**Kick-off: edge coder for board stacks**

Plywood mills must put a code on the edge of every board. Today a worker does it with a hand stamp, bending and reaching along each stack, and boards get missed. We will build a cartesian inkjet coding machine that two people wheel up to a stack and that then codes it board by board.

**The work**
- Boards are 2,440 x 1,220 mm and 12 to 25 mm thick, stacked flat and coded on the long edge.
- Codes are up to 10 mm high and may fall anywhere in the middle 1.4 m of the edge.
- The lowest board is 200 mm above the floor, the highest 1,200 mm.
- Single boards may stand up to 5 mm proud of the stack.
- One pass along a board and the move to the next take at most 3 s.
- The moving head must carry 5 kg, so that customers can fit other printers.

**The place**
- It passes a workshop door 2.4 m wide and 2.2 m high, and takes up at most 0.9 m of aisle.
- It weighs at most 100 kg, and stays upright on a 10 degree slope while it is wheeled.
- The supply is 220 V, single phase. It may draw 500 W.
- The air is full of wood dust.

**The operator**
- Controls lie 0.8 to 1.1 m above the floor, with an emergency stop for either hand.
- Nothing may sink or fall when the power fails or a stop is pressed.

**The business**
- We expect to sell 100 machines a year.
- Parts and assembly should cost no more than US$4,500 a machine.

Processes and suppliers are open.

## Design

**What the stack asks for**

1. **Travel.** The head should be at 1 m/s before the 1.4 m field begins. At 5 m/s² the run-up is 1² / (2 x 5) = 0.1 m at each end, so the sweep needs 1.6 m; I give it 1,650 mm. The lift gets 1,220 mm, which takes the nozzle from 170 to 1,390 mm above the floor.
2. **Time.** A pass takes 1.4 + 2 x 0.2 = 1.8 s. A 25 mm step at 100 mm/s and 1 m/s² takes 0.35 s. Together that is 2.2 s.
3. **Loads.** The payload is 5 x 9.81 = 49 N, taken at the nozzle. Beam, traverse drive and payload weigh about 25 kg (an estimate), so the lift carries 245 N.

**One column, and a beam that overhangs**

4. **One column, not a gantry.** A second driven column adds rails (7.3 kg), screw and nut (3.8 kg) and motor (4.1 kg) before its profile. That takes a 91 kg machine past 100 kg.
5. **Column.** A flat 30 x 150 profile, 1,670 long, takes two 20 mm rails 120 apart with the screw between them, so it adds little depth. It is weak front to back, so a second 500 mm length stiffens its foot. With the head 885 mm to the left, 49 N x 0.885 m = 43 N m. Over the 82 mm between guide blocks that is 265 N a block sideways, and the overhang to the rear adds about 200 N; each block is rated at 17.8 kN.
6. **Beam.** The belt module is 1,885 long, but only its middle 1,100 mm is backed by a 40 x 80 profile on edge. Full length would put weight where it bends the beam most. At the left end of travel 49 N lowers the head by about 0.2 mm in bending.

**Holding height without power**

7. **Screw, not belt.** On an 18-tooth pulley (14.3 mm radius) the load needs 245 x 0.0143 = 3.5 N m just to hold. A 10 mm lead screw at 90% needs 0.43 N m. The NEMA 34 motor gives 2.2 N m in motion, or about 1,200 N.
8. **Brake.** A ball screw runs back under load, with 0.35 N m here. A 2 N m spring brake on the motor holds it.
9. **Screw ends.** Two angular contact bearings at the top let the screw hang. The lower bearing can slide, with 2.5 mm of room under it. At 600 rpm the 20 mm screw runs at half the limit that catalogues set against whirling: 15.1 x 17 / 1,468² x 10⁷ = 1,190 rpm.
10. **Thrust.** Each screw support has two 8 mm dowels. One sits in a round hole of the column, the other in a 9 mm slot across it, so their pitch need not match exactly.

**A fast, light sweep**

11. **Belt, not screw.** By the same limit a 20 mm screw over 1,885 mm may turn at about 720 rpm; 1 m/s at 10 mm lead needs 6,000. A 15 mm HTD 5M belt moves 90 mm a turn, so 667 rpm is enough.
12. **Drive.** Payload, bracket, table and chain weigh about 7.5 kg: 7.5 kg x 5 m/s² = 38 N. The NEMA 23 motor gives 0.65 N m / 0.0143 m = 45 N, which leaves 7 N for friction in guide, belt and chain, still to be measured. To stop from 1 m/s within the 42.5 mm before a buffer takes 11.8 m/s², or 88 N. The motor's peak is 125 N, but only near standstill; what it gives at 667 rpm must be read from its torque curve before release.
13. **Guide.** One 12 mm rail with two long blocks lies inside the module. The payload 182 mm behind it makes 8.9 N m. Across 12 mm that is 370 N a block, against 3.72 kN.

**Keeping the nozzle close to rough edges**

14. **Rollers and a float, not a third powered axis.** The cost aim decides this. Two rollers, level with the nozzle, rest on the stack and set a 2.7 mm gap. The print head slides back up to 8 mm on a short rail against two springs (5 to 10 N together). A ramped PA12 skid, 1.5 mm proud of the nozzle, lets a board push it.
15. **Head bracket.** Bare 4 mm plate, 60 wide, would bend about 3 mm under the payload, more than the print gap. Two welded ribs cut that to about 0.25 mm, and their notches are the float's stops.

**Dust, tipping and the operator**

16. **Cabinet.** It stands low on the base as ballast, and its sloping top is the desk: touch panel, start button and a stop at each side. A fan blows in through a filter mat and the air leaves by another in the floor, so dust is kept out at the door.
17. **Wheels and feet.** In use the machine stands on four feet, its castors 2 mm clear. A foot low enough to catch a tip would trip at a sill or the start of a slope, so the wheels alone must hold the machine at 10 degrees, with beam and head anywhere. With the beam fully raised and 5 kg at the nozzle, the centre of mass lies about 912 mm up, 353 mm behind the cabinet's front and up to 68 mm to one side (estimates). Castors between the feet and under the beams would hold that to only about 4 degrees sideways and 6 to the rear. They therefore stand outside the feet, on base beams 900 long, and longer plates carry the rear pair 100 mm behind its beam, below the head's lowest path. Even turned inward, the rear wheels touch the floor at 544 mm: (544 - 353) / 912 = 0.21, or about 12 degrees. Sideways it is (370 - 68) / 912 = 0.33, or 18 degrees. For wheeling, each foot is screwed up to 23 mm off the floor. Pushed front first, the machine needs 12 mm at the start of a 10 degree slope and 20 mm at a sharp crest. Sideways such a crest takes 25 mm and a foot would drag, so slopes must be taken front or rear first.
18. **Stops.** Each button breaks the contactor's coil circuit and tells both drivers to stop. The contactor then cuts the 48 V and the brake's current, and the brake closes. Axes must be homed before they run again.

**Cables**

19. One drag chain climbs beside the column, the other lies on the beam and on a tray beyond its end. The lift motor never moves, so its cables hang free.

**Making 100 a year**

- Profiles: sawn, drilled and tapped 6063-T6. The module's 38 rail threads need one full-length jig, as M3 screws have little room in the rail's 3.5 mm holes.
- Brackets and cabinet: laser-cut, bent steel, with inside radii of one thickness. No press tools, which 100 sets a year would not repay.
- Supports, carriage and end blocks: milled 6061-T6, because bearings and rails need true seats.
- Shafts and pins: turned; the drive shaft is also ground.
- Bought: rails, ball screw, motors, drivers, supplies, belt, pulleys, chains, castors, printer and switchgear.

**Assembly**

1. Bolt up the base; add castors and feet.
2. Fit column, rails and guide blocks.
3. Fit the screw with its dowelled supports; set the rails against the supports' flanks.
4. Add top plate, motor, lift carriage and beam plate.
5. Build the module on the bench, lead the belt round at the end blocks' windows, tension it and hang the beam.
6. Fit the cabinet, then its wired mounting plate through the door opening.
7. Add head, rollers, chains and cables.

For service, the belt is reached at the end covers, its tension at two screws, and the electrics through the front door.

**Check against the brief**

One change required before release is not yet in the model: its roller arms are still rigid.

- Codes 10 mm high: met, 12.7 mm head.
- Middle 1.4 m: met, 1,650 mm.
- 200 to 1,200 mm high: met, 170 to 1,390 mm.
- 5 mm proud: met only between the rollers, where the float takes it. Missed for a board that is proud along its whole length, because it also meets the rigid rollers. The machine must then stand off, and boards that lie back print over a wider gap. Before release each roller arm must therefore be made to give at least 5 mm against a spring, which keeps it out on a stop while the machine is set against a flush board; the float then takes 5 - (2.7 - 1.5) = 3.8 of its 8 mm. The arm's guide and the spring's force have still to be worked out: strong enough to stay out while the machine is pushed up, weak enough to pass a proud board without shifting board or machine.
- 3 s: 2.2 s calculated, to be tested.
- 5 kg: the guides and the lift drive carry it; the traverse drive is not yet shown to (point 12). The module's open face makes it soft in twist, and the column bends front to back; how far both move the nozzle must be worked out before release, then tested.
- Door and aisle: met. Width is about 2,080 of 2,400 mm with the chain's loop at the left end of travel, height 1,992 of 2,200 mm, depth about 785 of 900 mm with the cabinet shut.
- 100 kg: 91 kg estimated, too close to call; the first machine must be weighed, cables included.
- 10 degree slope: about 12 degrees calculated with the beam fully raised and the head anywhere (point 17), to be tested.
- 220 V: met. 500 W: to be tested; the two supplies can deliver 500 W together, before losses. The 24 V side needs 3.8 x 24 = 91 W; the drivers' draw has still to be added up.
- Dust: to be tested. The lift screw has no bellows, and the belt leaves 5.5 mm open on each side in the module's mouth. If dust reaches nut or rail, bellows and a cover strip must be added.
- Controls: met for stops, start and panel, 0.9 to 0.97 m in a band of 0.8 to 1.1 m. The printer's own screen rides with the head from about 0.6 to 1.85 m, so a key on the touch panel, still to be programmed, must bring the head left of the column, with the nozzle 0.5 m up, and codes are set there. The screen lies 0.46 m above the nozzle, so it is then at 0.5 + 0.46 = 0.96 m: met once the key works. A stop must be pressed before anyone reaches over the beam; the screen keeps its 24 V.
- No sinking: brake 2 N m against 0.35 N m; stop time to be tested.
- 100 a year: met, with processes that need jigs but no press or mould tools.
- US$4,500: not costed; parts and assembly must be priced before release. Single column, unpowered float, stock profiles and stepper motors serve it.

design.py (build123d, millimetres) builds the pieces and their assembly, and ends with product, the parts list, where each made piece names the folder of its shop programs. Its other words: bodies: what moves as one, the first standing still; joins: how the copies of a body hold; joints: a tree, each at 0 in the pose drawn; stops: copies that meet at the end of a range; loops: pins that close a linkage; couples: gears, screws, belts and cables; springs: their two ends; cables: drawn only; order: each copy with the way it comes from, and how far; show: about six seconds of the product at work; yearly: how many are made in a year; spec: the ratings, loads, sizes and flows of such a product; drives: what moves each axis; tools: tool points with their payload; unit: two parts of one bought reducer or screw; tolerances: datums, sizes and fits that matter, by piece. Part 1 of 5:

FILE: design.py
"""Cartesian inkjet coding machine for stacked boards: a ball-screw lift, a belt traverse and a control cabinet on a wheeled base."""

import math
from functools import cache

from build123d import *


UP, DOWN, RIGHT, LEFT, REAR, FRONT = (0, 0, 1), (0, 0, -1), (1, 0, 0), (-1, 0, 0), (0, 1, 0), (0, -1, 0)
SIDES = (-1, 1)
CUT = Mode.SUBTRACT


def corners(along, across):
    return [(a * along / 2, b * across / 2) for a in SIDES for b in SIDES]


# Metric screws
PITCH = {3: 0.5, 4: 0.7, 5: 0.8, 6: 1, 8: 1.25, 12: 1.75}
TAP_DRILL = {3: 2.5, 4: 3.3, 5: 4.2, 6: 5, 8: 6.8, 12: 10.2}
CLEARANCE = {3: 3.4, 4: 4.5, 5: 5.5, 6: 6.6, 8: 9}
COUNTERBORE = {3: 6.5, 4: 7.5, 5: 9.5, 6: 11, 8: 14}
COUNTERSINK = 2.24  # ISO 10642 head, in diameters
CLINCH_HOLE = {3: 4.2, 4: 5.4}  # for self-clinching nuts
RUN_OUT = 3  # pitches drilled under a blind thread
LEAD_IN, REAMING_STOCK = 0.5, 0.2
THICK, THIN, SHEET = 4, 2, 1.5  # steel plate and sheet
DOWEL, DOWEL_IN, DOWEL_ROOM = (8, 14), 8, 7  # ISO 2338: its length in the piece that holds it, and the hole for the rest

# T-slot profiles, slot 8: cell, cells, lip, half width of the groove, its depth
PROFILE_4080 = (40, 2, 4.5, 10.2, 12.2)
PROFILE_30150 = (30, 5, 2.1, 8.2, 9)
SLOT, PROFILE_WALL = 8.2, 2
SLOT_NUT_40, SLOT_NUT_30 = (PROFILE_4080[2], 6.4), (PROFILE_30150[2], 4.2)  # lip, thickness under it
BEAM_W, BEAM_H = 40, 80
BEAM_SLOTS = (-20, 20)
CORE_THREAD = 24

# Base
BASE_L, BASE_Z = 900, 120
BASE_TOP = BASE_Z + BEAM_H / 2
CROSS_L, CROSS_X = 430, 90
FRONT_Y = -4
REAR_Y = FRONT_Y + BEAM_W + CROSS_L
BASE_SEAT = 12.5  # depth of the bolt seats
FOOT_X, CASTOR_X, CASTOR_REACH = 270, 392, 100  # the rear castors stand this far behind their beam, so that the wheels alone hold the machine on a slope
CASTOR_HOLES = corners(50, 36)
CASTOR_PLATE, CASTOR_PLATE_HOLES = (110, 50, 8), [(s * 43, 0) for s in SIDES]  # takes the castor's four screws to the beam's one slot
PAD_H, FOOT_HEXAGON, STUD_TOP = 46, (47, 8), 196  # the hexagon lets a pad rise 23 off the floor when the machine is wheeled

# Column
COLUMN_W, COLUMN_D, COLUMN_L, COLUMN_Y = 150, 30, 1670, 385
COLUMN_SLOTS = (-60, -30, 0, 30, 60)
COLUMN_BOLTS, TOP_BOLTS = COLUMN_SLOTS[::2], COLUMN_SLOTS[::4]
COLUMN_BACK = COLUMN_Y + COLUMN_D / 2
STIFFENER_L = 500
STIFFENER_HOLES, STIFFENER_SEAT = corners(400, 120), 12
FOOT_PLATE = (210, 150, 10)
FOOT_PLATE_Y = COLUMN_Y - COLUMN_D / 2
FOOT_PLATE_HOLES = corners(2 * CROSS_X, 110)
COLUMN_HOLES = [(x, s * COLUMN_D / 2) for x in COLUMN_BOLTS for s in SIDES]
COLUMN_FOOT = BASE_TOP + FOOT_PLATE[2]
COLUMN_Z, COLUMN_TOP = COLUMN_FOOT + COLUMN_L / 2, COLUMN_FOOT + COLUMN_L
PLATE_CORNER = 2

# Lift
LIFT_RANGE = (-400, 820)  # 10 short of the buffers
SCREW_OFF, SCREW_D, SCREW_LEAD = 24, 20, 10  # ball screw behind the column
SCREW_Y = COLUMN_BACK + SCREW_OFF
TOP_PLATE_Y, TOP_PLATE_T = (-SCREW_OFF - COLUMN_D, 50), 12
TOP_PLATE_HOLES = [(x, COLUMN_Y - SCREW_Y) for x in TOP_BOLTS]
TOP_DOWEL, TOP_PLATE_FIT = (0, COLUMN_Y - SCREW_Y), 8.2  # a dowel in the middle core and close bolt holes keep the motor within 0.1 of the screw
TOP_PLATE_SINK, COUPLING_WAY = 8, 44
NEMA34_HOLES, NEMA34_PILOT = corners(69.6, 69.6), (73.1, 2.5)  # NEMA 34 face
RAIL_X, RAIL_W, RAIL_L, RAIL_PITCH, RAIL_HOLES = 60, 20, 1660, 60, 28
BLOCK_L, BLOCK_W, BLOCK_H, BLOCK_HOLES = 50.5, 44, 30, corners(32, 36)  # size 20 guide block
BLOCK_PITCH = 82
BLOCKS = corners(2 * RAIL_X, BLOCK_PITCH)
CARRIAGE, CARRIAGE_Z = (164, 160, 20), 800
CARRIAGE_Y = COLUMN_BACK + BLOCK_H
CARRIAGE_HOLES = [(x + u, y + v) for x, y in BLOCKS for u, v in BLOCK_HOLES]
CARRIAGE_SINK = 5.4
CARRIAGE_TAPS = [(s * RAIL_X, y) for s in SIDES for y in (-41, 0)]
NUT_NOTCH, SCREW_CHANNEL, MILLED_CORNER = (67, 58), (24, 6), 6.5
NUT_Z = CARRIAGE_Z - CARRIAGE[1] / 2
NUT_HOUSING_W, NUT_HOUSING_Y, NUT_HOUSING_H, NUT_BORE = 66, (-22, 26), 50, 36.5  # the nut is set true to the screw in this play
NUT_HOLES = [(23.5 * math.cos(math.radians(a)), 23.5 * math.sin(math.radians(a))) for a in (0, 45, 135, 180, 225, 315)]  # DIN 69051 flange
NUT_HOUSING_TAPS, NUT_THREAD = [(s * 26, z) for s in SIDES for z in (16, 40)], 14
SUPPORT_W, SUPPORT_Y, SUPPORT_SINK = 2 * RAIL_X - RAIL_W, (-SCREW_OFF, 26), 7  # both rails are set against the flanks of the dowelled supports
BEARING_D, BEARING_W, JOURNAL, BEARING_SHOULDER = 32, 9, 15, 26  # 7002 and 6002
SHOULDER_Z, FIXED_H, FLOATING_Z, FLOATING_H = 1743, 30, 260, 20
FIXED_SEAT = 2 * BEARING_W - 0.2  # the bearings stand proud, so that the cap clamps them
FIXED_BOLTS = [(x, z) for x in COLUMN_SLOTS[1::2] for z in (7.5, 22.5)]
FLOATING_BOLTS = [(x, FLOATING_H / 2) for x in COLUMN_SLOTS[1::2]]
SUPPORT_DOWELS = [(s * 15, 8) for s in SIDES]  # they take the thrust and the buffers' blows
BUFFERS, BUFFER_STUD, BUFFER_THREAD = [(s * 40, 16) for s in SIDES], 10, 12
UPPER_BUFFER, LOWER_BUFFER, TRAVERSE_BUFFER = (15, 20, 4), (20, 30, 6), (25, 40, 6)  # diameter, length, thread
CAP_W, CAP_HOLES, CAP_THREAD = 42, corners(30, 30), 10
FIXED_Z, SCREW_FOOT = SHOULDER_Z + FIXED_SEAT - FIXED_H, FLOATING_Z + 15
DOWEL_SLOT = (9, 8.05)  # across the column: each support's left dowel sits in a round H7 hole, its right one in this slot
DOWEL_HOLES, DOWEL_SLOTS = ([(foot + z - COLUMN_Z, -x) for foot in (FIXED_Z, FLOATING_Z)] for x, z in SUPPORT_DOWELS)
FLOATING_ROOM = 2.5  # under the floating bearing, for the screw's length tolerance and a cold column
FLOATING_SEAT = FLOATING_Z + FLOATING_H - SCREW_FOOT + BEARING_W + FLOATING_ROOM
SCREW_SPACER = (20, 15.1, 10)  # outside, bore, length
LIFT_COUPLING_Z, LIFT_HUB_Z, LIFT_BORES = 66, 16, (12, 14)  # above the screw's shoulder
KEYS, KEY_L = {12: (4, 2.5, 1.8), 14: (5, 3, 2.3)}, 16  # DIN 6885 for each shaft: width, depth in the shaft, depth in the hub
GUARD_W, GUARD_Z, GUARD_TAB = 52, (31, 108), 46  # round the coupling
GUARD_FOLD = [(s * (GUARD_W + THIN) / 2, y) for s in SIDES for y in (SUPPORT_Y[1] + THIN / 2, SUPPORT_Y[0] + 8)[::s]]
GUARD_HOLES, GUARD_THREAD = [(s * 18, 6) for s in SIDES], 8

# Beam
BEAM_PLATE, BEAM_Z = (250, 100, 8), 774
BEAM_PLATE_Y = CARRIAGE_Y + CARRIAGE[2]
BEAM_PLATE_HOLES = corners(210, 40)
BEAM_PLATE_M8 = [(x, y + CARRIAGE_Z - BEAM_Z) for x, y in CARRIAGE_TAPS]
BEAM_PLATE_M6 = [(x, z + NUT_Z - BEAM_Z) for x, z in NUT_HOUSING_TAPS]
BEAM_FRONT = BEAM_PLATE_Y + BEAM_PLATE[2]
BEAM_L, BEAM_X, BEAM_Y, BEAM_TOP = 1100, -37, BEAM_FRONT + BEAM_W / 2, BEAM_Z + BEAM_H / 2
MODULE_BOLTS, MODULE_SEAT = (-500, -350, -200, 300, 400, 500), 14  # heads sunk in the upper slot, clear of carriage and chain arm

# Belt module; its section is y rearward and z up, about the middle
TRAVERSE_RANGE = (-225, 1425)  # from sensor to sensor, 42.5 short of each buffer
MODULE, MODULE_Z = 40, 780
MODULE_Y = BEAM_FRONT + BEAM_W + MODULE / 2
IDLER_X, DRIVE_X = -1040, 895
END_BLOCK = (50, 44, 42)
MODULE_L, MODULE_X = DRIVE_X - IDLER_X - END_BLOCK[0], (DRIVE_X + IDLER_X) / 2
NUT_SLOT = (5.2, 1.5, 8.4, 4.6)  # slot 5: opening, lip, width, depth
FRONT_SLOT = BEAM_Z + BEAM_SLOTS[1] - MODULE_Z
RAIL_SEAT, BELT_CHANNEL = -4.5, (-17.5, -10, 17)
MODULE_ROOM = [(20, 13), (12.3, 13), (12.3, 17), (6.5, 17), (6.5, 14), (RAIL_SEAT, 14)]  # upper half
PORTS, PORT_THREAD = [(y, s * 16) for y in (-11.5, 16) for s in SIDES], 12
MINI_RAIL_L, MINI_PITCH, MINI_HOLES, MINI_H = 1875, 25, 75, 13  # size 12 rail
MINI_RAIL_HOLES = [(k - MINI_HOLES // 2) * MINI_PITCH for k in range(MINI_HOLES)]
MINI_TAP_POSITION = 0.4  # zone of each rail thread in the module profile, held by one bushed jig of full length
MINI_BLOCKS, MINI_BLOCK_HOLES = (-23, 23), corners(20, 20)  # size 12 long guide block
EAR_Y, IDLER_EAR, DRIVE_EAR, EAR_TAP = 48, (11, 25), (0, 25), 35  # an ear behind each end block holds a buffer in the table's way
BELT_PITCH, BELT_W, TEETH = 5, 15, 18  # HTD 5M
PULLEY_R, PULLEY_W = TEETH * BELT_PITCH / math.tau, 20
BELT_BACK, BELT_LAND, BELT_TIP = 1.17, -0.57, -2.63  # from the pitch line
POCKET, END_WINDOW, END_SINK = (37, 24, 45), (37, 20), 4  # the belt is led round its pulley by hand at the window
END_WALL = (END_BLOCK[1] - POCKET[0]) / 2
COVER_W, COVER_TAB, COVER_HOLES, COVER_THREAD = 24, (4, 22, 41), [(s * 15.5, 16) for s in SIDES], 5.5
COVER_FOLD = [(COVER_TAB[1], -SHEET / 2), (-SHEET / 2, -SHEET / 2), (-SHEET / 2, END_BLOCK[1] - PLATE_CORNER)]
SHAFT_D, SHAFT_PLAY = 8, 0.02
SMALL_BEARING, LOWER_BEARING, LOWER_JOURNAL = (16, 5), (13, 5), 6  # 688 and 686
PRESS_SEAT, PRESS_SHAFT, PRESS_JOURNAL, SLIP_SHAFT = 15.99, 8.005, 6.005, 7.99  # the ring that turns is pressed, into M7 or onto k5, and the other is free
AXLE_HEAD, AXLE_CENTRE, AXLE_SLOT, TENSION_Z = (18, 1.5), 5, (14, 8.1), 16.5
PLUG_X = 11
DRIVE_SEAT, DRIVE_SHOULDER, SPIGOT = 19, 13, (22, 2)
LOWER_WAY, LOWER_SHOULDER, LOWER_FLOAT = (14, 34), 11, 0.2  # the lower bearing passes clear through the upper seat's shoulder
SHAFT_L, SHAFT_FLAT, SHAFT_FLATS = 76, 0.5, [(14, 24), (65, 76)]
SHAFT_COLLAR = (10.5, DRIVE_SEAT + PULLEY_W / 2, 2 * DRIVE_SEAT - SMALL_BEARING[1])  # diameter, from the pulley, to the upper bearing
IDLER_SPACER = (10.5, 8.1, (POCKET[1] - PULLEY_W) / 2 - 0.1)
IDLER_SLEEVE = (10.5, 8.1, PULLEY_W - 2 * SMALL_BEARING[1])
HOUSING_H, HOUSING_FLANGE, HOUSING_CORNER = 62, (57, 8), 6
HOUSING_BORE, HOUSING_WINDOW = (28, 42), (10, 31, 48)
HOUSING_BOLTS, HOUSING_SINK, HOUSING_THREAD = [(s * 19.2, 0) for s in SIDES], 20, 10
SPIGOT_PLAY, SPIGOT_L = 0.05, 1.9  # the spigot also keeps the upper bearing in its seat
NEMA23_HOLES, NEMA23_PILOT = corners(47.14, 47.14), (38.2, 2)  # NEMA 23 face
HOUSING_Z = MODULE_Z + END_BLOCK[2] / 2

# Traverse carriage
HEAD_X = -660
SLIDER, SLIDER_RACK = (100, 29, 3), (58, 12, 5.25)
SLIDER_POST, BELT_WAY = (13, 25, 6.8), 15.4  # a forked post at each end, astride the belt
SLIDER_GROOVES, GROOVE_W = range(-25, 26, BELT_PITCH), 3
SLIDER_HOLES = [(x + u, v) for x in MINI_BLOCKS for u, v in MINI_BLOCK_HOLES]
SLIDER_Y = MODULE_Y + RAIL_SEAT + MINI_H
CLAMP, CLAMP_HOLES = (SLIDER[0], SLIDER_POST[1], 6), corners(82, 20)
TABLE, TABLE_SINK, TABLE_TAPS = (95, 45, 20), 7, corners(32, 28)
TABLE_PLUGS, TABLE_PLUG_THREAD = [(s * 41, 15) for s in SIDES], 5.5  # two spare threads in its top, each with a screw
TABLE_Y = SLIDER_Y + SLIDER_POST[2] + CLAMP[2]
BRACKET_Y = TABLE_Y + TABLE[2]

# Drag chains, 18 x 25 inside
LINK_PITCH, LINK_W, LINK_H, LINK_FLOOR, CHAIN_R, LINK_SWING = 34, 35, 23, 2, 52, 40
END_LINK_L, END_LINK_HOLES = 42, (19, 35)
LIFT_LINKS, LIFT_ANCHOR, LIFT_CHAIN_END = 27, (COLUMN_W / 2 + LINK_H / 2, COLUMN_Y, 1110), 755
TRAVERSE_LINKS, TRAVERSE_ANCHOR, TRAVERSE_CHAIN_END = 49, (248, BEAM_Y, BEAM_TOP + LINK_H / 2), HEAD_X - 40
TRAY_L, TRAY_X = 424, -801  # carries the chain beyond the support beam's end
TRAY_FOLD = [(-BEAM_W + 3, -THIN / 2), (-THIN / 2, -THIN / 2), (-THIN / 2, -26)]
TRAY_HOLES = [(x, MODULE_Z + FRONT_SLOT - BEAM_TOP) for x in (-190, 0, 190)]

# Inductive sensors PL-05: holes, height, depth of the screw seats, gap to the steel that they sense, and the face's distance from the holes
SENSOR_HOLES, SENSOR_H, SENSOR_SINK, SENSOR_GAP, SENSOR_FACE = (-5.25, 5.25), 17, 4.5, 2.5, 18
LIFT_SENSOR_Z = 380  # it slows the homing run
# A guide block covers each limit sensor from the end of the range to 50 beyond it, further than the buffers give; the lower one is home
LIMIT_Z = [CARRIAGE_Z + end + s * (BLOCK_PITCH + BLOCK_L) / 2 - SENSOR_FACE for s, end in zip(SIDES, LIFT_RANGE)]
SENSOR_PLATE, SENSOR_PLATE_HOLES, SENSOR_PLATE_ROW = (64, 24), (-26, 26), -7

# Bent brackets; each fold is the middle line of the sheet, each inside radius one thickness
BRACKET_W, BRACKET_Z, BRACKET_H, BRACKET_FOOT, BRACKET_TAB, SCREEN_LEAN = 60, 520, 453, 118, 70, 40
LEAN = (math.sin(math.radians(SCREEN_LEAN)), math.cos(math.radians(SCREEN_LEAN)))
BRACKET_FOLD = [(BRACKET_FOOT, THICK / 2), (THICK / 2, THICK / 2), (THICK / 2, BRACKET_H), (THICK / 2 + BRACKET_TAB * LEAN[0], BRACKET_H + BRACKET_TAB * LEAN[1])]
BRACKET_WINDOW = (32, 42, 10, 40)  # width, height, corner, height of its middle
SCREEN_SEAT = Plane((0, THICK / 2 + 37 * LEAN[0], BRACKET_H + 37 * LEAN[1]), x_dir=RIGHT, z_dir=(0, -LEAN[1], LEAN[0])).offset(THICK / 2)
SCREEN_HOLES = corners(40, 30)
SHELF_Z = BEAM_TOP + 2 * CHAIN_R
FLAG_Z = MODULE_Z + MODULE / 2 + THICK + SENSOR_H + SENSOR_GAP + THIN / 2 - SHELF_Z  # the shelf's foot trips the traverse sensors
TRAVERSE_SENSOR_X = [HEAD_X + end + s * (BRACKET_W / 2 - SENSOR_FACE) for s, end in zip(SIDES, TRAVERSE_RANGE)]
SHELF_FOLD = [(BEAM_FRONT - BRACKET_Y, -THIN / 2), (-THIN / 2, -THIN / 2), (-THIN / 2, FLAG_Z), (-50, FLAG_Z)]
SHELF_BOLTS = [(TRAVERSE_CHAIN_END - HEAD_X + x, BEAM_Y - BRACKET_Y) for x in END_LINK_HOLES]
SHELF_HOLES = [(s * 18, -19) for s in SIDES]
CHAIN_ARM_W, CHAIN_ARM_X = 60, COLUMN_W / 2 + LINK_H + 2 * CHAIN_R
CHAIN_ARM_FOLD = [(-92, THICK / 2), (-THICK / 2, THICK / 2), (-THICK / 2, 40)]
CHAIN_ARM_TAPS = [(BEAM_Z - LIFT_CHAIN_END - x, COLUMN_Y - BEAM_FRONT) for x in END_LINK_HOLES]
CHAIN_ARM_HOLES = [(x, 27) for x in BEAM_SLOTS]
TAB_W, TAB_HOLE, TAB_SEAT = 16, -18, 14
TAB_RISE = RAIL_X + (BLOCK_W - COLUMN_W) / 2 + SENSOR_GAP + SENSOR_H  # the lift's sensors face the flanks of the guide blocks
TAB_FOLD = [(-28, THIN / 2), (-THIN / 2, THIN / 2), (-THIN / 2, TAB_RISE + THIN / 2), (25, TAB_RISE + THIN / 2)]
TAB_BOLTS = [(0, TAB_SEAT + y) for y in SENSOR_HOLES]
LIMIT_ARM, LIMIT_ARM_Y = 45, (4, TAB_FOLD[-1][0])  # a limit sensor sits on an arm, so that its tab is fixed below the lift chain's loop

# The print head floats on a short guide: a board that stands proud meets a ramp of the skid and pushes it back against two springs
PRINT_HEAD_Y, PRINT_HEAD_W, PRINT_HEAD_HOLES, DRIVER_WAY = 76, 44, corners(34, 56), 9
HEAD_FACE, NOZZLE_Y, NOZZLE_Z, SNOUT = 56, 65, 30, (14, 18)
FLOAT, FLOAT_RAIL_L, FLOAT_RAIL_Y, FLOAT_RAIL_HOLES = 8, 70, 72, (-MINI_PITCH, 0, MINI_PITCH)
SLED_T, SLED_Y, SLED_EAR, SLED_TONGUE = 3, (30, 112), 8, (4, 17)  # from the bracket's face
SPRING_X, SPRING_D, SPRING_WIRE, SPRING_COILS, SPRING_FREE, SPRING_FITTED = 17.5, 7, 0.55, 12, 35, SLED_Y[0] - THICK  # 5 to 10 N the pair
RIB_X, RIB_D, RIB_H, RIB_L = 23, 10, 300, 112  # behind the bracket; a notch in each is the float's two stops
SLED_Z = THICK + MINI_H
SKID_W, SKID_PROUD, SKID_RAMP, SKID_NOTCH = 60, 1.5, 30, (8, 20)
SKID_HOLES, SKID_FLOOR = [(s * 16, 0) for s in SIDES], 3
LATCH_Z, HEAD_PLUG_Z = 40, 20
EYE_HOLES, EYE_T, EYE_H = (-12.7, 12.7), 11, 17  #: holes 25.4 apart, thickness, height above the holes
HEAD_SENSOR_HOLES = [(HEAD_FACE - EYE_H, NOZZLE_Z + z) for z in EYE_HOLES]

# A guide roller at each end, level with the nozzle; two screws in line in one slot keep its arm from turning
HANGER_W, HANGER_X, HANGER_TEE, ARM_Z = 30, (-976, 866), 46, BRACKET_Z + SLED_Z + SLED_T + NOZZLE_Z
HANGER_DROP = MODULE_Z - MODULE / 2 - ARM_Z
HANGER_FOLD = [(38, -THICK / 2), (-THICK / 2, -THICK / 2), (-THICK / 2, -HANGER_DROP)]
HANGER_HOLES, ARM_BOLTS = (17, 31), (-15, 15)
ARM_FRONT, ARM_REACH, ARM_SLOT, ROLLER_SLEEVE = -80, 160, (-68, 28), 24
ARM_LUG, STACK_SENSOR = (38, 27), (77, 21)  # the stack sensor hangs under the arm, on the side away from the roller
ARM_TAPS = [(STACK_SENSOR[0] + x, STACK_SENSOR[1]) for x in EYE_HOLES]

# Junction box and printer
BOX_X, BOX_HOLE = 440, 63
BOX_ENTRIES = {  # grommets on each wall: place and cable diameter
    LEFT: [((-55, -9, 11.5), 5), ((-55, 0, 11.5), 4), ((-55, 9, 11.5), 4), ((-55, 11, 22), 3)],
    RIGHT: [((55, -10, 12), 6), ((55, 10, 12), 6), ((55, 0, 21), 4), ((55, 11, 22), 3)],
    FRONT: [((-24, -20, 14), 7), ((0, -20, 14), 6), ((24, -20, 14), 8)],
}
PRINTER_SOCKETS, FERRITE_AT, FERRITE_L = (-2, 26), (88, 9, 381), 32

# Cabinet
CABINET_W, CABINET_D, CABINET_FRONT, CABINET_REAR = 400, 250, 725, 800
SLOPE = math.atan2(CABINET_REAR - CABINET_FRONT, CABINET_D)
DESK = Plane((0, CABINET_D / 2, (CABINET_FRONT + CABINET_REAR) / 2), x_dir=RIGHT, z_dir=(0, -math.sin(SLOPE), math.cos(SLOPE)))
DESK_L = CABINET_D / math.cos(SLOPE)
SHELL_FOLD = [(s * (CABINET_W - SHEET) / 2, y) for s, y in ((-1, CABINET_D), (-1, SHEET / 2), (1, SHEET / 2), (1, CABINET_D))]
BACK_FOLD = [(SHEET, SHEET / 2), (CABINET_D - SHEET / 2, SHEET / 2), (CABINET_D - SHEET / 2, CABINET_REAR - 2)]
BACK_W, BACK_NICK = CABINET_W - 2 * SHEET, 2
PANEL_CUTOUT = (192, 138)  # 7 inch panel
PANEL_CLAMPS = [Location((x, y), 0 if y > 0 else 180) for x, y in corners(120, PANEL_CUTOUT[1] - 1)]
BUTTON_HOLE, STOPS, START = 22.5, [(s * 150, 50) for s in SIDES], (150, -50)  # IEC 60947-5-1, 22 mm
DOOR, DOOR_Z, DOOR_GAP, DOOR_RELIEF = (340, 660, 18), 365, 2, 3.5
PIVOT_X, PIVOT_Y, PIVOT_HOLE, PIVOT_WASHER = -160, 11, 6.3, 1.6
JAMB_Z = (-DOOR[1] / 2 - PIVOT_WASHER, DOOR[1] / 2 + PIVOT_WASHER + 0.8)  # the door has end play
HINGE_PIN, PIN_HEAD, PIN_GROOVE = (6, 10), (10, 2), (5, 5.9, 0.8)  # groove for DIN 6799 5
DOOR_SWING, STAY_R, STAY_W, STAY_ROOT, STAY_HEAD, JAMB_D = 90, 80, 16, 4, 10, 22  # a screw head on each stay meets its jamb
STAY_ANGLE = math.radians(DOOR_SWING) + math.asin((JAMB_D + STAY_HEAD / 2 - PIVOT_Y) / STAY_R)
STAY_END = (STAY_R * math.cos(STAY_ANGLE), STAY_R * math.sin(STAY_ANGLE))
LOCK, LOCK_CUTOUT, LOCK_SPINDLE = (126, -10), (22, 76), 22
LOCK_SCREWS, TONGUE_Z = [(0, -26), (0, -2)], (-23, -20)
JAMB_L, JAMB_FOLD = 344, [(JAMB_D, SHEET / 2), (1.5 * SHEET, SHEET / 2), (1.5 * SHEET, 20)]
STOP_L, STOP_FOLD = 620, [(1.5 * SHEET, 20), (1.5 * SHEET, 2), (DOOR[2] + SHEET / 2, 2), (DOOR[2] + SHEET / 2, -12)]
FAN, FAN_BORE, FAN_HOLES = (120, 565), 114, corners(105, 105)  # 120 mm fan in the right wall
OUTLET, MAT, FAN_GUARD_T = (0, 110), (118, 5), 8  # air is blown in through one mat and leaves by another in the floor, so no dust enters at the door
MAINS_ENTRY, GLAND_HOLE, PLUG_AT = (120, 240), 16.5, (-238, 150, 876)
REAR_ENTRIES = [(168, z) for z in range(85, 401, 35)]
FLOOR_HOLES = [(s * CROSS_X, y) for s in SIDES for y in (55, 165)]
MOUNT, MOUNT_X, MOUNT_Z, STANDOFF, STANDOFF_D = (310, 600, THIN), -10, 370, 12, 7.1
MOUNT_HOLES = corners(290, 580)
MOUNT_Y = CABINET_D - STANDOFF - THIN

# On the mounting plate, from its middle
LIFT_DRIVER, TRAVERSE_DRIVER, FILTER = (-90, 210), (10, 200), (86, 190)
DRIVE_SUPPLY, LOGIC_SUPPLY = (-80, -175), (60, -150)
DIN_RAIL, DIN_L = (-50, 35), 190
SWITCHGEAR = {  # place on the rail; then width, height, depth at the terminals, depth, poles
    "Terminals": (-110, (60, 56, 36, 44, 6)),
    "Earth terminals": (-64, (28, 56, 36, 44, 4)),
    "Contactor": (-21, (54, 76, 62, 84, 6)),
    "Breaker": (26, (36, 80, 52, 72, 2)),
}
BOARD_AT, BOARD, BOARD_HOLES, BOARD_HOLE, BOARD_POST = (104, 35), (90, 100, 1.6), corners(80, 90), 3.2, 8
BOARD_PLUGS = {"24 V": (-24, -42), "release": (-8, -42), "brake": (8, -42), "contactor": (24, -42),
               "printer": (-26, 42), "panel": (-13, 42), "sensors": (0, 42), "stop": (13, 42), "fan": (26, 42)}
DUCTS, DUCT = (110, -40), (300, 25, 40)
LIFT_DRIVER_SIZE, TRAVERSE_DRIVER_SIZE, FILTER_SIZE = (97, 150, 53), (76, 118, 34), (60, 85, 30)
DRIVE_SUPPLY_SIZE, LOGIC_SUPPLY_SIZE = (115, 215, 30), (97, 159, 30)
DRIVE_SUPPLY_HOLES, LOGIC_SUPPLY_HOLES = corners(50, 150), corners(77, 117)
UNIT_TAPS = [(x + s * (w / 2 - 6), y + s * (h / 2 - 5)) for (x, y), (w, h, _) in ((LIFT_DRIVER, LIFT_DRIVER_SIZE), (TRAVERSE_DRIVER, TRAVERSE_DRIVER_SIZE), (FILTER, FILTER_SIZE)) for s in SIDES]
DIN_TAPS = [(DIN_RAIL[0] + s * 80, DIN_RAIL[1]) for s in SIDES]
DUCT_TAPS = [(s * 125, y) for s in SIDES for y in DUCTS]
BOARD_TAPS = [(BOARD_AT[0] + x, BOARD_AT[1] + y) for x, y in BOARD_HOLES]
DRIVE_SUPPLY_BOLTS = [(DRIVE_SUPPLY[0] + x, DRIVE_SUPPLY[1] + y) for x, y in DRIVE_SUPPLY_HOLES]
LOGIC_SUPPLY_BOLTS = [(LOGIC_SUPPLY[0] + x, LOGIC_SUPPLY[1] + y) for x, y in LOGIC_SUPPLY_HOLES]


# Features


def at(x, y, z, up=UP, along=None):
    """A place whose z points along up and whose x points along `along`."""
    return Plane((x, y, z), x_dir=along or (REAR if up[0] else RIGHT), z_dir=up).location


def both(width):
    return -width / 2, width / 2


def block(xs, ys, zs, corner=0, mode=Mode.ADD):
    """A box between limits, its upright edges rounded."""
    solid = Solid.make_box(xs[1] - xs[0], ys[1] - ys[0], zs[1] - zs[0], Plane((xs[0], ys[0], zs[0])))
    add(solid.fillet(corner, solid.edges().filter_by(Axis.Z)) if corner else solid, mode=mode)


def boss(d, length, starts=((0, 0, 0),), way=UP, mode=Mode.ADD):
    with Locations(*[at(*p, way) for p in starts]):
        Cylinder(d / 2, length, align=(Align.CENTER, Align.CENTER, Align.MIN), mode=mode)


def drill(d, depth, starts=((0, 0, 0),), way=UP):
    boss(d, depth, starts, way, CUT)


def sink(d, starts, way):
    """A 90 degree countersink or lead-in between two diameters, the larger at the face."""
    with Locations(*[at(*p, way) for p in starts]):
        Cone(d[0] / 2, d[1] / 2, (d[0] - d[1]) / 2, align=(Align.CENTER, Align.CENTER, Align.MIN), mode=CUT)


def seat(d, depth, z, way=DOWN):
    """A bore on the piece's axis, with its lead-in."""
    drill(d, depth, [(0, 0, z)], way)
    sink((d + 2 * LEAD_IN, d), [(0, 0, z)], way)


def tap_blind(m, depth, starts, way):
    drill(m, depth, starts, way)
    drill(TAP_DRILL[m], depth + RUN_OUT * PITCH[m], starts, way)


def drill_point(d, angle=118):
    Cone(d / 2, 0, d / 2 / math.tan(math.radians(angle / 2)), align=(Align.CENTER, Align.CENTER, Align.MIN), mode=CUT)


def ream_blind(d, depth, starts, way):
    """A reamed hole, and what its drill leaves under it."""
    drill(d, depth, starts, way)
    drill(d - REAMING_STOCK, depth + LEAD_IN, starts, way)
    with Locations(*[at(*p, way) * Pos(0, 0, depth + LEAD_IN) for p in starts]):
        drill_point(d - REAMING_STOCK)


def counterbore(m, head_depth, depth, starts, way, hole=None):
    drill(hole or CLEARANCE[m], depth, starts, way)
    drill(COUNTERBORE[m], head_depth, starts, way)


def countersink(m, depth, starts, way):
    drill(CLEARANCE[m], depth, starts, way)
    sink((COUNTERSINK * m, CLEARANCE[m]), starts, way)


def on_z(points, z=0):
    return [(x, y, z) for x, y in points]


def on_y(points, y=0):
    return [(x, y, z) for x, z in points]


def on_x(points, x=0):
    return [(x, y, z) for y, z in points]


def outline(points):
    """A face through corners (x, y) or (x, y, radius)."""
    face = Face(Wire.make_polygon([p[:2] for p in points]))
    for radius in {p[2] for p in points if len(p) > 2}:
        spots = [p[:2] for p in points if p[2:] == (radius,)]
        face = face.fillet_2d(radius, [v for v in face.vertices() if any(math.dist((v.X, v.Y), p) < 1e-4 for p in spots)])
    return face if face.normal_at().Z > 0 else -face


def fold_section(fold, t):
    """The section of a sheet that is bent along its middle line."""
    ways = [(Vector(*b) - Vector(*a)).normalized() for a, b in zip(fold, fold[1:])]
    sides = {1: [], -1: []}
    for point, before, after in zip(fold, ways[:1] + ways, ways + ways[-1:]):
        mitre = Vector(0, 0, 1).cross(before + after) * (t / 2 / (1 + before.dot(after)))
        turn = before.cross(after).Z
        for s, side in sides.items():
            radius = () if abs(turn) < 1e-6 else (t,) if turn * s > 0 else (2 * t,)
            side.append((point[0] + s * mitre.X, point[1] + s * mitre.Y, *radius))
    return outline(sides[-1] + sides[1][::-1])


def folded(fold, t, width):
    extrude(Plane.YZ * fold_section(fold, t), amount=width / 2, both=True)


def turned(points, mode=Mode.ADD):
    """A solid of revolution about z, from (radius, z) corners."""
    revolve(Plane.XZ * outline(points), Axis.Z, mode=mode)


def plate(size, corner=PLATE_CORNER):
    block(both(size[0]), both(size[1]), (0, size[2]), corner)


def hexagon(flats, z, height, mode=Mode.ADD):
    with BuildSketch(Plane.XY.offset(z), mode=Mode.PRIVATE) as sketch:
        RegularPolygon(flats / 2, 6, major_radius=False)
    extrude(sketch.sketch, amount=height, mode=mode)


# Extruded sections


@cache
def t_slot_section(cell, cells, lip, wide, deep):
    half, core, wall = cell / 2, cell / 2 - deep, PROFILE_WALL
    rows = [(k - (cells - 1) / 2) * cell for k in range(cells)]
    groove = [(half + 1, SLOT / 2), (half - lip, SLOT / 2), (half - lip, wide), (wide + wall, wide), (core, core - wall)]
    void = [(core - wall, half - core), (wide, half - wide - wall), (half - wall, half - wide - wall)]
    void += [(x, -y) for x, y in void[::-1]]
    pocket = max(half - wide - 2 * wall, 3)
    with BuildSketch(mode=Mode.PRIVATE) as section:
        RectangleRounded(cell, cell * cells, wall)
        with Locations(*[Location((0, y), a) for y in rows for a in (0, 180)], Location((0, rows[0]), -90), Location((0, rows[-1]), 90)):
            add(outline(groove + [(x, -y) for x, y in groove[::-1]]), mode=CUT)
        with Locations(*[(0, y + half) for y in rows[:-1]]):
            add(outline(void + [(-x, y) for x, y in void[::-1]]), mode=CUT)
        with Locations(*[(0, y) for y in rows]):
            Circle(TAP_DRILL[8] / 2, mode=CUT)
        if pocket > 3:
            with Locations(*corners(cell - 2 * wall - pocket, cell * cells - 2 * wall - pocket)):
                Rectangle(pocket, pocket, mode=CUT)
    return section.sketch


@cache
def module_section():
    half, (mouth, lip, wide, deep) = MODULE / 2, NUT_SLOT
    groove = [(-1, mouth / 2), (lip, mouth / 2), (lip, wide / 2), (deep, wide / 2)]
    with BuildSketch(mode=Mode.PRIVATE) as section:
        RectangleRounded(MODULE, MODULE, 1)
        add(outline(MODULE_ROOM + [(y, -z) for y, z in MODULE_ROOM[::-1]]), mode=CUT)
        with Locations(((BELT_CHANNEL[0] + BELT_CHANNEL[1]) / 2, 0)):
            RectangleRounded(BELT_CHANNEL[1] - BELT_CHANNEL[0], BELT_CHANNEL[2], 1, mode=CUT)
        with Locations((-half, FRONT_SLOT), (-half, -FRONT_SLOT), Location((0, -half), 90), Location((0, half), -90)):
            add(outline(groove + [(x, -y) for x, y in groove[::-1]]), mode=CUT)
        with Locations(*PORTS):
            Circle(TAP_DRILL[4] / 2, mode=CUT)
    return section.sketch


# Base and column


def make_base_beam():
    with BuildPart() as beam:
        extrude(Plane.YZ * t_slot_section(*PROFILE_4080), amount=BASE_L / 2, both=True)
        counterbore(8, BASE_SEAT, BEAM_W, [(s * CROSS_X, -BEAM_W / 2, z) for s in SIDES for z in BEAM_SLOTS], REAR)
        drill(12, BEAM_H, [(s * FOOT_X, 0, -BEAM_H / 2) for s in SIDES])
        for s in SIDES:
            drill(8, CORE_THREAD, [(s * BASE_L / 2, 0, z) for z in BEAM_SLOTS], (-s, 0, 0))
    return beam.part


def make_cross_member():
    with BuildPart() as member:
        extrude(Plane.YZ * t_slot_section(*PROFILE_4080), amount=CROSS_L / 2, both=True)
        for s in SIDES:
            drill(8, CORE_THREAD, [(s * CROSS_L / 2, 0, z) for z in BEAM_SLOTS], (-s, 0, 0))
    return member.part


def make_castor_plate(reach=0):
    wide, deep, thick = CASTOR_PLATE
    with BuildPart() as adapter:
        block(both(wide), (-deep / 2, reach + deep / 2), (0, thick), 6)
        drill(CLEARANCE[8], thick, on_z(CASTOR_PLATE_HOLES))
        drill(6, thick, [(x, y + reach, 0) for x, y in CASTOR_HOLES])
    return adapter.part


def make_foot_plate():
    with BuildPart() as foot:
        plate(FOOT_PLATE, 5)
        drill(CLEARANCE[8], FOOT_PLATE[2], on_z(FOOT_PLATE_HOLES + COLUMN_HOLES))
    return foot.part


def dowel_slots():
    with BuildSketch(Plane.XZ.offset(-COLUMN_D / 2), mode=Mode.PRIVATE) as slots:
        with Locations(*DOWEL_SLOTS):
            SlotOverall(*DOWEL_SLOT, rotation=90)
    return slots.sketch


def make_column():
    with BuildPart() as column:
        extrude(Plane.YZ * t_slot_section(*PROFILE_30150), amount=COLUMN_L / 2, both=True)
        for s, cores in zip(SIDES, (COLUMN_BOLTS, TOP_BOLTS)):
            drill(8, CORE_THREAD, [(s * COLUMN_L / 2, 0, z) for z in cores], (-s, 0, 0))
        ream_blind(DOWEL[0], DOWEL_IN, [(COLUMN_L / 2, 0, 0)], LEFT)
        drill(DOWEL[0], PROFILE_WALL, on_y(DOWEL_HOLES, COLUMN_D / 2), FRONT)
        extrude(dowel_slots(), amount=PROFILE_WALL, dir=FRONT, mode=CUT)
    return column.part


def make_stiffener():
    with BuildPart() as stiffener:
        extrude(Plane.YZ * t_slot_section(*PROFILE_30150), amount=STIFFENER_L / 2, both=True)
        drill(8, CORE_THREAD, [(-STIFFENER_L / 2, 0, z) for z in COLUMN_BOLTS], RIGHT)
        counterbore(6, STIFFENER_SEAT, COLUMN_D, on_y(STIFFENER_HOLES, -COLUMN_D / 2), REAR)
    return stiffener.part


# Lift


def make_top_plate():
    with BuildPart() as top:
        block(both(COLUMN_W), TOP_PLATE_Y, (0, TOP_PLATE_T), PLATE_CORNER)
        seat(*NEMA34_PILOT, TOP_PLATE_T)
        drill(COUPLING_WAY, TOP_PLATE_T)
        drill(6, TOP_PLATE_T, on_z(NEMA34_HOLES))
        counterbore(8, TOP_PLATE_SINK, TOP_PLATE_T, on_z(TOP_PLATE_HOLES, TOP_PLATE_T), DOWN, TOP_PLATE_FIT)
        ream_blind(DOWEL[0], DOWEL_ROOM, on_z([TOP_DOWEL]), UP)
    return top.part


def make_fixed_support():
    with BuildPart() as support:
        block(both(SUPPORT_W), SUPPORT_Y, (0, FIXED_H), PLATE_CORNER)
        seat(BEARING_D, FIXED_SEAT, FIXED_H)
        drill(BEARING_SHOULDER, FIXED_H)
        tap_blind(4, CAP_THREAD, on_z(CAP_HOLES, FIXED_H), DOWN)
        tap_blind(UPPER_BUFFER[2], BUFFER_THREAD, on_z(BUFFERS), UP)
        tap_blind(4, GUARD_THREAD, on_y(GUARD_HOLES, SUPPORT_Y[1]), FRONT)
        counterbore(6, SUPPORT_SINK, SUPPORT_Y[1] - SUPPORT_Y[0], on_y(FIXED_BOLTS, SUPPORT_Y[1]), FRONT)
        ream_blind(DOWEL[0], DOWEL_IN, on_y(SUPPORT_DOWELS, SUPPORT_Y[0]), REAR)
    return support.part


def make_floating_support():
    with BuildPart() as support:
        block(both(SUPPORT_W), SUPPORT_Y, (0, FLOATING_H), PLATE_CORNER)
        seat(BEARING_D, FLOATING_SEAT, FLOATING_H)
        drill(BEARING_SHOULDER, FLOATING_H)
        tap_blind(LOWER_BUFFER[2], BUFFER_THREAD, on_z(BUFFERS, FLOATING_H), DOWN)
        counterbore(6, SUPPORT_SINK, SUPPORT_Y[1] - SUPPORT_Y[0], on_y(FLOATING_BOLTS, SUPPORT_Y[1]), FRONT)
        ream_blind(DOWEL[0], DOWEL_IN, on_y(SUPPORT_DOWELS, SUPPORT_Y[0]), REAR)
    return support.part


def make_bearing_cap():
    with BuildPart() as cap:
        plate((CAP_W, CAP_W, THICK))
        drill(BEARING_SHOULDER, THICK)
        drill(CLEARANCE[4], THICK, on_z(CAP_HOLES))
    return cap.part


def make_coupling_guard():
    low, high = GUARD_Z
    with BuildPart() as guard:
        extrude(Plane.XY.offset(low) * fold_section(GUARD_FOLD, THIN), amount=high - low)
        block(both(GUARD_TAB), (SUPPORT_Y[1], SUPPORT_Y[1] + THIN), (0, low))
        drill(CLEARANCE[4], THIN, on_y(GUARD_HOLES, SUPPORT_Y[1]), REAR)
    return guard.part


def make_ring(outside, bore, length):
    with BuildPart() as ring:
        boss(outside, length)
        drill(bore, length)
    return ring.part


def make_screw_spacer():
    return make_ring(*SCREW_SPACER)


def make_nut_housing():
    with BuildPart() as housing:
        block(both(NUT_HOUSING_W), NUT_HOUSING_Y, (0, NUT_HOUSING_H), PLATE_CORNER)
        seat(NUT_BORE, NUT_HOUSING_H, 0, UP)
        tap_blind(6, NUT_THREAD, on_z(NUT_HOLES), UP)
        tap_blind(6, NUT_THREAD, on_y(NUT_HOUSING_TAPS, NUT_HOUSING_Y[1]), FRONT)
    return housing.part


def make_lift_carriage():
    _, high, thick = CARRIAGE
    with BuildPart() as carriage:
        plate(CARRIAGE)
        block(both(NUT_NOTCH[0]), (-high, NUT_NOTCH[1] - high / 2), (0, thick), MILLED_CORNER, CUT)
        block(both(SCREW_CHANNEL[0]), both(high), (0, SCREW_CHANNEL[1]), mode=CUT)
        counterbore(5, CARRIAGE_SINK, thick, on_z(CARRIAGE_HOLES, thick), DOWN)
        drill(8, thick, on_z(CARRIAGE_TAPS))
    return carriage.part


def make_beam_plate():
    thick = BEAM_PLATE[2]
    with BuildPart() as carrier:
        plate(BEAM_PLATE, 4)
        drill(CLEARANCE[8], thick, on_z(BEAM_PLATE_HOLES))
        countersink(8, thick, on_z(BEAM_PLATE_M8, thick), DOWN)
        countersink(6, thick, on_z(BEAM_PLATE_M6, thick), DOWN)
    return carrier.part


# Traverse


def make_support_beam():
    with BuildPart() as beam:
        extrude(Plane.YZ * t_slot_section(*PROFILE_4080), amount=BEAM_L / 2, both=True)
        counterbore(4, MODULE_SEAT, BEAM_W, [(x, -BEAM_W / 2, BEAM_SLOTS[1]) for x in MODULE_BOLTS], REAR)
    return beam.part


def make_module_profile():
    with BuildPart() as profile:
        extrude(Plane.YZ * module_section(), amount=MODULE_L / 2, both=True)
        drill(3, RAIL_SEAT - BELT_CHANNEL[1], [(x, RAIL_SEAT, 0) for x in MINI_RAIL_HOLES[::2]], FRONT)
        for s in SIDES:
            drill(4, PORT_THREAD, on_x(PORTS, s * MODULE_L / 2), (-s, 0, 0))
    return profile.part


def end_block_plan(ear):
    """An end block from above, with its ear between two values of x."""
    x, y = END_BLOCK[0] / 2, END_BLOCK[1] / 2
    rim = [(ear[0], EAR_Y), (x, EAR_Y), (x, -y), (-x, -y), (-x, y)]
    return [(*corner, PLATE_CORNER) for corner in rim] + [(ear[0], y, MILLED_CORNER)]


def end_block(mouth, ear):
    """What both end blocks share: the pulley's pocket and window, four bolt holes and the buffer's thread; mouth points along x at the profile."""
    long, _, high = END_BLOCK
    extrude(outline(end_block_plan(ear)), amount=high / 2, both=True)
    with Locations(at(mouth * long / 2, 0, 0, (-mouth, 0, 0))):
        block(both(POCKET[0]), both(POCKET[1]), (0, POCKET[2]), MILLED_CORNER, CUT)
        block(both(END_WINDOW[0]), both(END_WINDOW[1]), (0, long), MILLED_CORNER, CUT)
    counterbore(4, END_SINK, long, on_x(PORTS, -mouth * long / 2), (mouth, 0, 0))
    tap_blind(TRAVERSE_BUFFER[2], BUFFER_THREAD, [(ear[mouth > 0], EAR_TAP, 0)], (-mouth, 0, 0))
    tap_blind(3, COVER_THREAD, cover_taps(mouth), REAR)


def cover_taps(mouth):
    return [(mouth * (x - END_BLOCK[0] / 2), -END_BLOCK[1] / 2, z) for z, x in COVER_HOLES]


def make_idler_block():
    with BuildPart() as idler:
        end_block(1, IDLER_EAR)
        drill(4, END_WALL, [(PLUG_X, -END_BLOCK[1] / 2, 0)], REAR)
        with BuildSketch():
            SlotOverall(*AXLE_SLOT)
        extrude(amount=END_BLOCK[2], both=True, mode=CUT)
        drill(CLEARANCE[4], END_BLOCK[0] / 2, [(0, 0, s * TENSION_Z) for s in SIDES], LEFT)
    return idler.part

def make_drive_block():
    """The upper bearing lies between a shoulder and the housing's spigot; the lower one floats."""
    side, top = END_BLOCK[1] / 2, END_BLOCK[2] / 2
    with BuildPart() as drive:
        end_block(-1, DRIVE_EAR)
        block((DRIVE_EAR[0] - MILLED_CORNER, DRIVE_EAR[0]), (side, EAR_TAP), (-top, top), mode=CUT)
        drill(CLEARANCE[4], END_WALL, [(0, -side, 0)], REAR)
        seat(*SPIGOT, top)
        seat(*SMALL_BEARING, DRIVE_SEAT)
        drill(*LOWER_WAY, [(0, 0, top)], DOWN)
        with Locations(at(0, 0, top - LOWER_WAY[1], DOWN)):
            drill_point(LOWER_WAY[0], 140)
        drill(LOWER_BEARING[0], DRIVE_SEAT + LOWER_FLOAT, way=DOWN)
        drill(LOWER_SHOULDER, top, way=DOWN)
        tap_blind(4, HOUSING_THREAD, on_z(HOUSING_BOLTS, top), DOWN)
    return drive.part


def make_end_cover():
    """It closes an end block's window, and is screwed to the block's front."""
    start, end, wide = COVER_TAB
    with BuildPart() as cover:
        folded(COVER_FOLD, SHEET, COVER_W)
        block(both(wide), (start, end), (-SHEET, 0), PLATE_CORNER)
        drill(CLEARANCE[3], SHEET, on_z(COVER_HOLES), DOWN)
    return cover.part


def make_motor_housing():
    (side, flange), (wide, low, high) = HOUSING_FLANGE, HOUSING_WINDOW
    with BuildPart() as housing:
        block(both(END_BLOCK[0]), both(END_BLOCK[1]), (0, HOUSING_H - flange), HOUSING_CORNER)
        block(both(side), both(side), (HOUSING_H - flange, HOUSING_H), PLATE_CORNER)
        boss(SPIGOT[0] - SPIGOT_PLAY, SPIGOT_L, way=DOWN)
        chamfer(housing.edges().sort_by(Axis.Z)[0], LEAD_IN)
        seat(*NEMA23_PILOT, HOUSING_H)
        drill(*HOUSING_BORE, [(0, 0, HOUSING_H)], DOWN)
        drill(DRIVE_SHOULDER, HOUSING_H, [(0, 0, -SPIGOT_L)])
        counterbore(4, HOUSING_SINK, HOUSING_H, on_z(HOUSING_BOLTS, HOUSING_H), DOWN)
        drill(4, flange, on_z(NEMA23_HOLES, HOUSING_H), DOWN)
        with BuildSketch(Plane.XZ):
            with Locations((0, (low + high) / 2)):
                SlotCenterToCenter(high - low, wide, rotation=90)
        extrude(amount=END_BLOCK[1] / 2, mode=CUT)
    return housing.part


def make_drive_shaft():
    r, (collar, low, high) = SHAFT_D / 2, SHAFT_COLLAR
    with BuildPart() as shaft:
        boss(SLIP_SHAFT, SHAFT_L - LOWER_BEARING[1], [(0, 0, LOWER_BEARING[1])])
        boss(PRESS_JOURNAL, LOWER_BEARING[1])
        chamfer([shaft.edges().sort_by(Axis.Z)[k] for k in (0, -1)], LEAD_IN)
        boss(collar, high - low, [(0, 0, low)])
        boss(PRESS_SHAFT, SMALL_BEARING[1], [(0, 0, high)])
        for span in SHAFT_FLATS:
            block(both(SHAFT_D), (-r, SHAFT_FLAT - r), span, mode=CUT)
    return shaft.part


def make_idler_axle():
    half = END_BLOCK[2] / 2
    with BuildPart() as axle:
        boss(SHAFT_D - SHAFT_PLAY, 2 * half, [(0, 0, -half)])
        chamfer(axle.edges().sort_by(Axis.Z)[0], LEAD_IN)
        boss(*AXLE_HEAD, [(0, 0, half)])
        sink((AXLE_CENTRE, 0), [(0, 0, half + AXLE_HEAD[1])], DOWN)
        drill(4, SHAFT_D, [(-SHAFT_D / 2, 0, s * TENSION_Z) for s in SIDES], RIGHT)
    return axle.part


def make_idler_spacer():
    return make_ring(*IDLER_SPACER)


def make_idler_sleeve():
    return make_ring(*IDLER_SLEEVE)


def make_slider():
    with BuildPart() as slider:
        plate(SLIDER)
        plate(SLIDER_RACK, 0)
        with Locations(*[(s * (SLIDER[0] - SLIDER_POST[0]) / 2, 0) for s in SIDES]):
            plate(SLIDER_POST, 0)
            block(both(SLIDER_POST[0]), both(BELT_WAY), (SLIDER[2], SLIDER_POST[2]), mode=CUT)
        with Locations(*[(x, 0) for x in SLIDER_GROOVES]):
            block(both(GROOVE_W), both(SLIDER[1]), (SLIDER[2], SLIDER_RACK[2]), mode=CUT)
        countersink(3, SLIDER[2], on_z(SLIDER_HOLES, SLIDER[2]), DOWN)
        drill(3, SLIDER_POST[2], on_z(CLAMP_HOLES))
    return slider.part


def make_belt_clamp():
    with BuildPart() as clamp:
        plate(CLAMP, 0)
        drill(CLEARANCE[3], CLAMP[2], on_z(CLAMP_HOLES))
    return clamp.part


def make_table():
    with BuildPart() as table:
        plate(TABLE)
        counterbore(3, TABLE_SINK, TABLE[2], on_z(CLAMP_HOLES, TABLE[2]), DOWN)
        drill(5, TABLE[2], on_z(TABLE_TAPS))
        tap_blind(3, TABLE_PLUG_THREAD, on_y(TABLE_PLUGS, -TABLE[1] / 2), REAR)
    return table.part


# Brackets


def make_head_bracket():
    wide, high, corner, middle = BRACKET_WINDOW
    with BuildPart() as bracket:
        folded(BRACKET_FOLD, THICK, BRACKET_W)
        with BuildSketch(Plane.XZ):
            with Locations((0, middle)):
                RectangleRounded(wide, high, corner)
        extrude(amount=-THICK, mode=CUT)
        drill(CLEARANCE[5], THICK, [(x, 0, z + MODULE_Z - BRACKET_Z) for x, z in TABLE_TAPS], REAR)
        drill(CLEARANCE[4], THICK, [(x, 0, z + SHELF_Z - BRACKET_Z) for x, z in SHELF_HOLES], REAR)
        drill(DRIVER_WAY, THICK, [(x, y + PRINT_HEAD_Y, 0) for x, y in PRINT_HEAD_HOLES])
        drill(3, THICK, [(0, FLOAT_RAIL_Y + y, 0) for y in FLOAT_RAIL_HOLES])
        with Locations(SCREEN_SEAT):
            drill(CLEARANCE[4], THICK, on_z(SCREEN_HOLES), DOWN)
    return bracket.part


def make_bracket_rib():
    """It lies in the bracket's corner, x along the foot and y up."""
    edge, nose, stops = THICK + RIB_D, SLED_Z + SLED_T + 1, (SLED_Y[0] - FLOAT, SLED_Y[0] + SLED_EAR)
    with BuildPart() as rib:
        with BuildSketch():
            add(outline([(THICK, THICK, THICK + 1), (RIB_L, THICK), (RIB_L, 2 * THICK, 1), (stops[1] + SLED_EAR, edge, 1), (stops[1] + SLED_EAR, nose, 1), (stops[1], nose, 1),
                         (stops[1], edge, 1), (stops[0], edge, 1), (stops[0], nose + 1, 1), (edge, 2 * nose, 1), (edge, RIB_H - 2 * RIB_D, 1), (2 * THICK, RIB_H, 1), (THICK, RIB_H)]))
        extrude(amount=THICK)
    return rib.part


def make_head_sled():
    """Two ears run in the ribs' notches, and two tongues carry the springs."""
    (front, _), (wide, long) = SLED_Y, SLED_TONGUE
    with BuildPart() as sled:
        block(both(PRINT_HEAD_W), SLED_Y, (0, SLED_T), PLATE_CORNER)
        block(both(2 * (RIB_X + THICK + 1)), (front, front + SLED_EAR), (0, SLED_T), 1)
        with Locations(*[(s * SPRING_X, front) for s in SIDES]):
            block(both(wide), (-long, SLED_EAR), (0, SLED_T), 1)
        with Locations((0, PRINT_HEAD_Y)):
            drill(CLEARANCE[4], SLED_T, on_z(PRINT_HEAD_HOLES))
            countersink(3, SLED_T, on_z(MINI_BLOCK_HOLES, SLED_T), DOWN)
    return sled.part


def make_float_spring():
    return make_ring(SPRING_D, SPRING_D - 2 * SPRING_WIRE, SPRING_FITTED)


def make_skid():
    """Four ramps round the nozzle; a groove along the stroke spares the wet print, and a notch the board sensor's view."""
    high = NOZZLE_Y - HEAD_FACE + SKID_PROUD
    with BuildPart() as skid:
        plate((SKID_W, SKID_W, 1), 0)
        extrude(skid.faces().sort_by(Axis.Z)[-1], amount=high - 1, taper=90 - SKID_RAMP)
        block(both(SNOUT[0] + 0.6), both(SNOUT[1] + 0.6), (0, high), mode=CUT)
        block(both(SKID_W), both(SNOUT[1] - 2), (high - SKID_PROUD / 2, high), mode=CUT)
        block((-SKID_W, SKID_NOTCH[0] - SKID_W / 2), both(SKID_NOTCH[1]), (0, high), PLATE_CORNER, CUT)
        counterbore(3, high - SKID_FLOOR, high, on_z(SKID_HOLES, high), DOWN)
    return skid.part


def make_chain_tray():
    with BuildPart() as tray:
        folded(TRAY_FOLD, THIN, TRAY_L)
        drill(CLEARANCE[4], THIN, on_y(TRAY_HOLES), FRONT)
    return tray.part


def make_chain_shelf():
    with BuildPart() as shelf:
        folded(SHELF_FOLD, THIN, BRACKET_W)
        drill(CLEARANCE[4], THIN, on_z(SHELF_BOLTS), DOWN)
        drill(CLEARANCE[4], THIN, on_y(SHELF_HOLES), FRONT)
    return shelf.part


def make_chain_arm():
    with BuildPart() as arm:
        folded(CHAIN_ARM_FOLD, THICK, CHAIN_ARM_W)
        drill(4, THICK, on_z(CHAIN_ARM_TAPS))
        drill(CLEARANCE[6], THICK, on_y(CHAIN_ARM_HOLES), FRONT)
    return arm.part


def make_hanger():
    with BuildPart() as hanger:
        folded(HANGER_FOLD, THICK, HANGER_W)
        drill(CLEARANCE[4], THICK, [(0, y, 0) for y in HANGER_HOLES], DOWN)
        with Locations(at(0, 0, -HANGER_DROP, FRONT)):
            plate((HANGER_TEE, HANGER_W, THICK))
            drill(CLEARANCE[5], THICK, [(x, 0, 0) for x in ARM_BOLTS])
    return hanger.part


def make_roller_arm():
    with BuildPart() as arm:
        with BuildSketch():
            add(outline([(ARM_FRONT, -HANGER_W / 2, PLATE_CORNER), (ARM_REACH, -HANGER_W / 2), (ARM_REACH, HANGER_W / 2), (ARM_FRONT, HANGER_W / 2, PLATE_CORNER)]))
            with Locations((ARM_REACH, 0)):
                Circle(HANGER_W / 2)
                Circle(CLEARANCE[6] / 2, mode=CUT)
            with Locations((STACK_SENSOR[0], ARM_LUG[1] / 2)):
                RectangleRounded(*ARM_LUG, PLATE_CORNER)
            with Locations((sum(ARM_SLOT) / 2, 0)):
                SlotCenterToCenter(ARM_SLOT[1] - ARM_SLOT[0], CLEARANCE[5], mode=CUT)
        extrude(amount=THICK)
        drill(3, THICK, on_z(ARM_TAPS))
    return arm.part


def make_sensor_tab(arm=0):
    with BuildPart() as tab:
        folded(TAB_FOLD, THIN, TAB_W)
        if arm:
            block((-arm - TAB_W / 2, 0), LIMIT_ARM_Y, (TAB_RISE, TAB_RISE + THIN), PLATE_CORNER)
        drill(CLEARANCE[5], THIN, [(0, TAB_HOLE, 0)])
        drill(CLEARANCE[3], THIN, [(x - arm, y, TAB_RISE) for x, y in TAB_BOLTS])
    return tab.part


def make_sensor_plate():
    with BuildPart() as seat_plate:
        plate((*SENSOR_PLATE, THICK))
        drill(CLEARANCE[4], THICK, [(x, 0, 0) for x in SENSOR_PLATE_HOLES])
        drill(3, THICK, [(SENSOR_PLATE_ROW, y, 0) for y in SENSOR_HOLES])
    return seat_plate.part
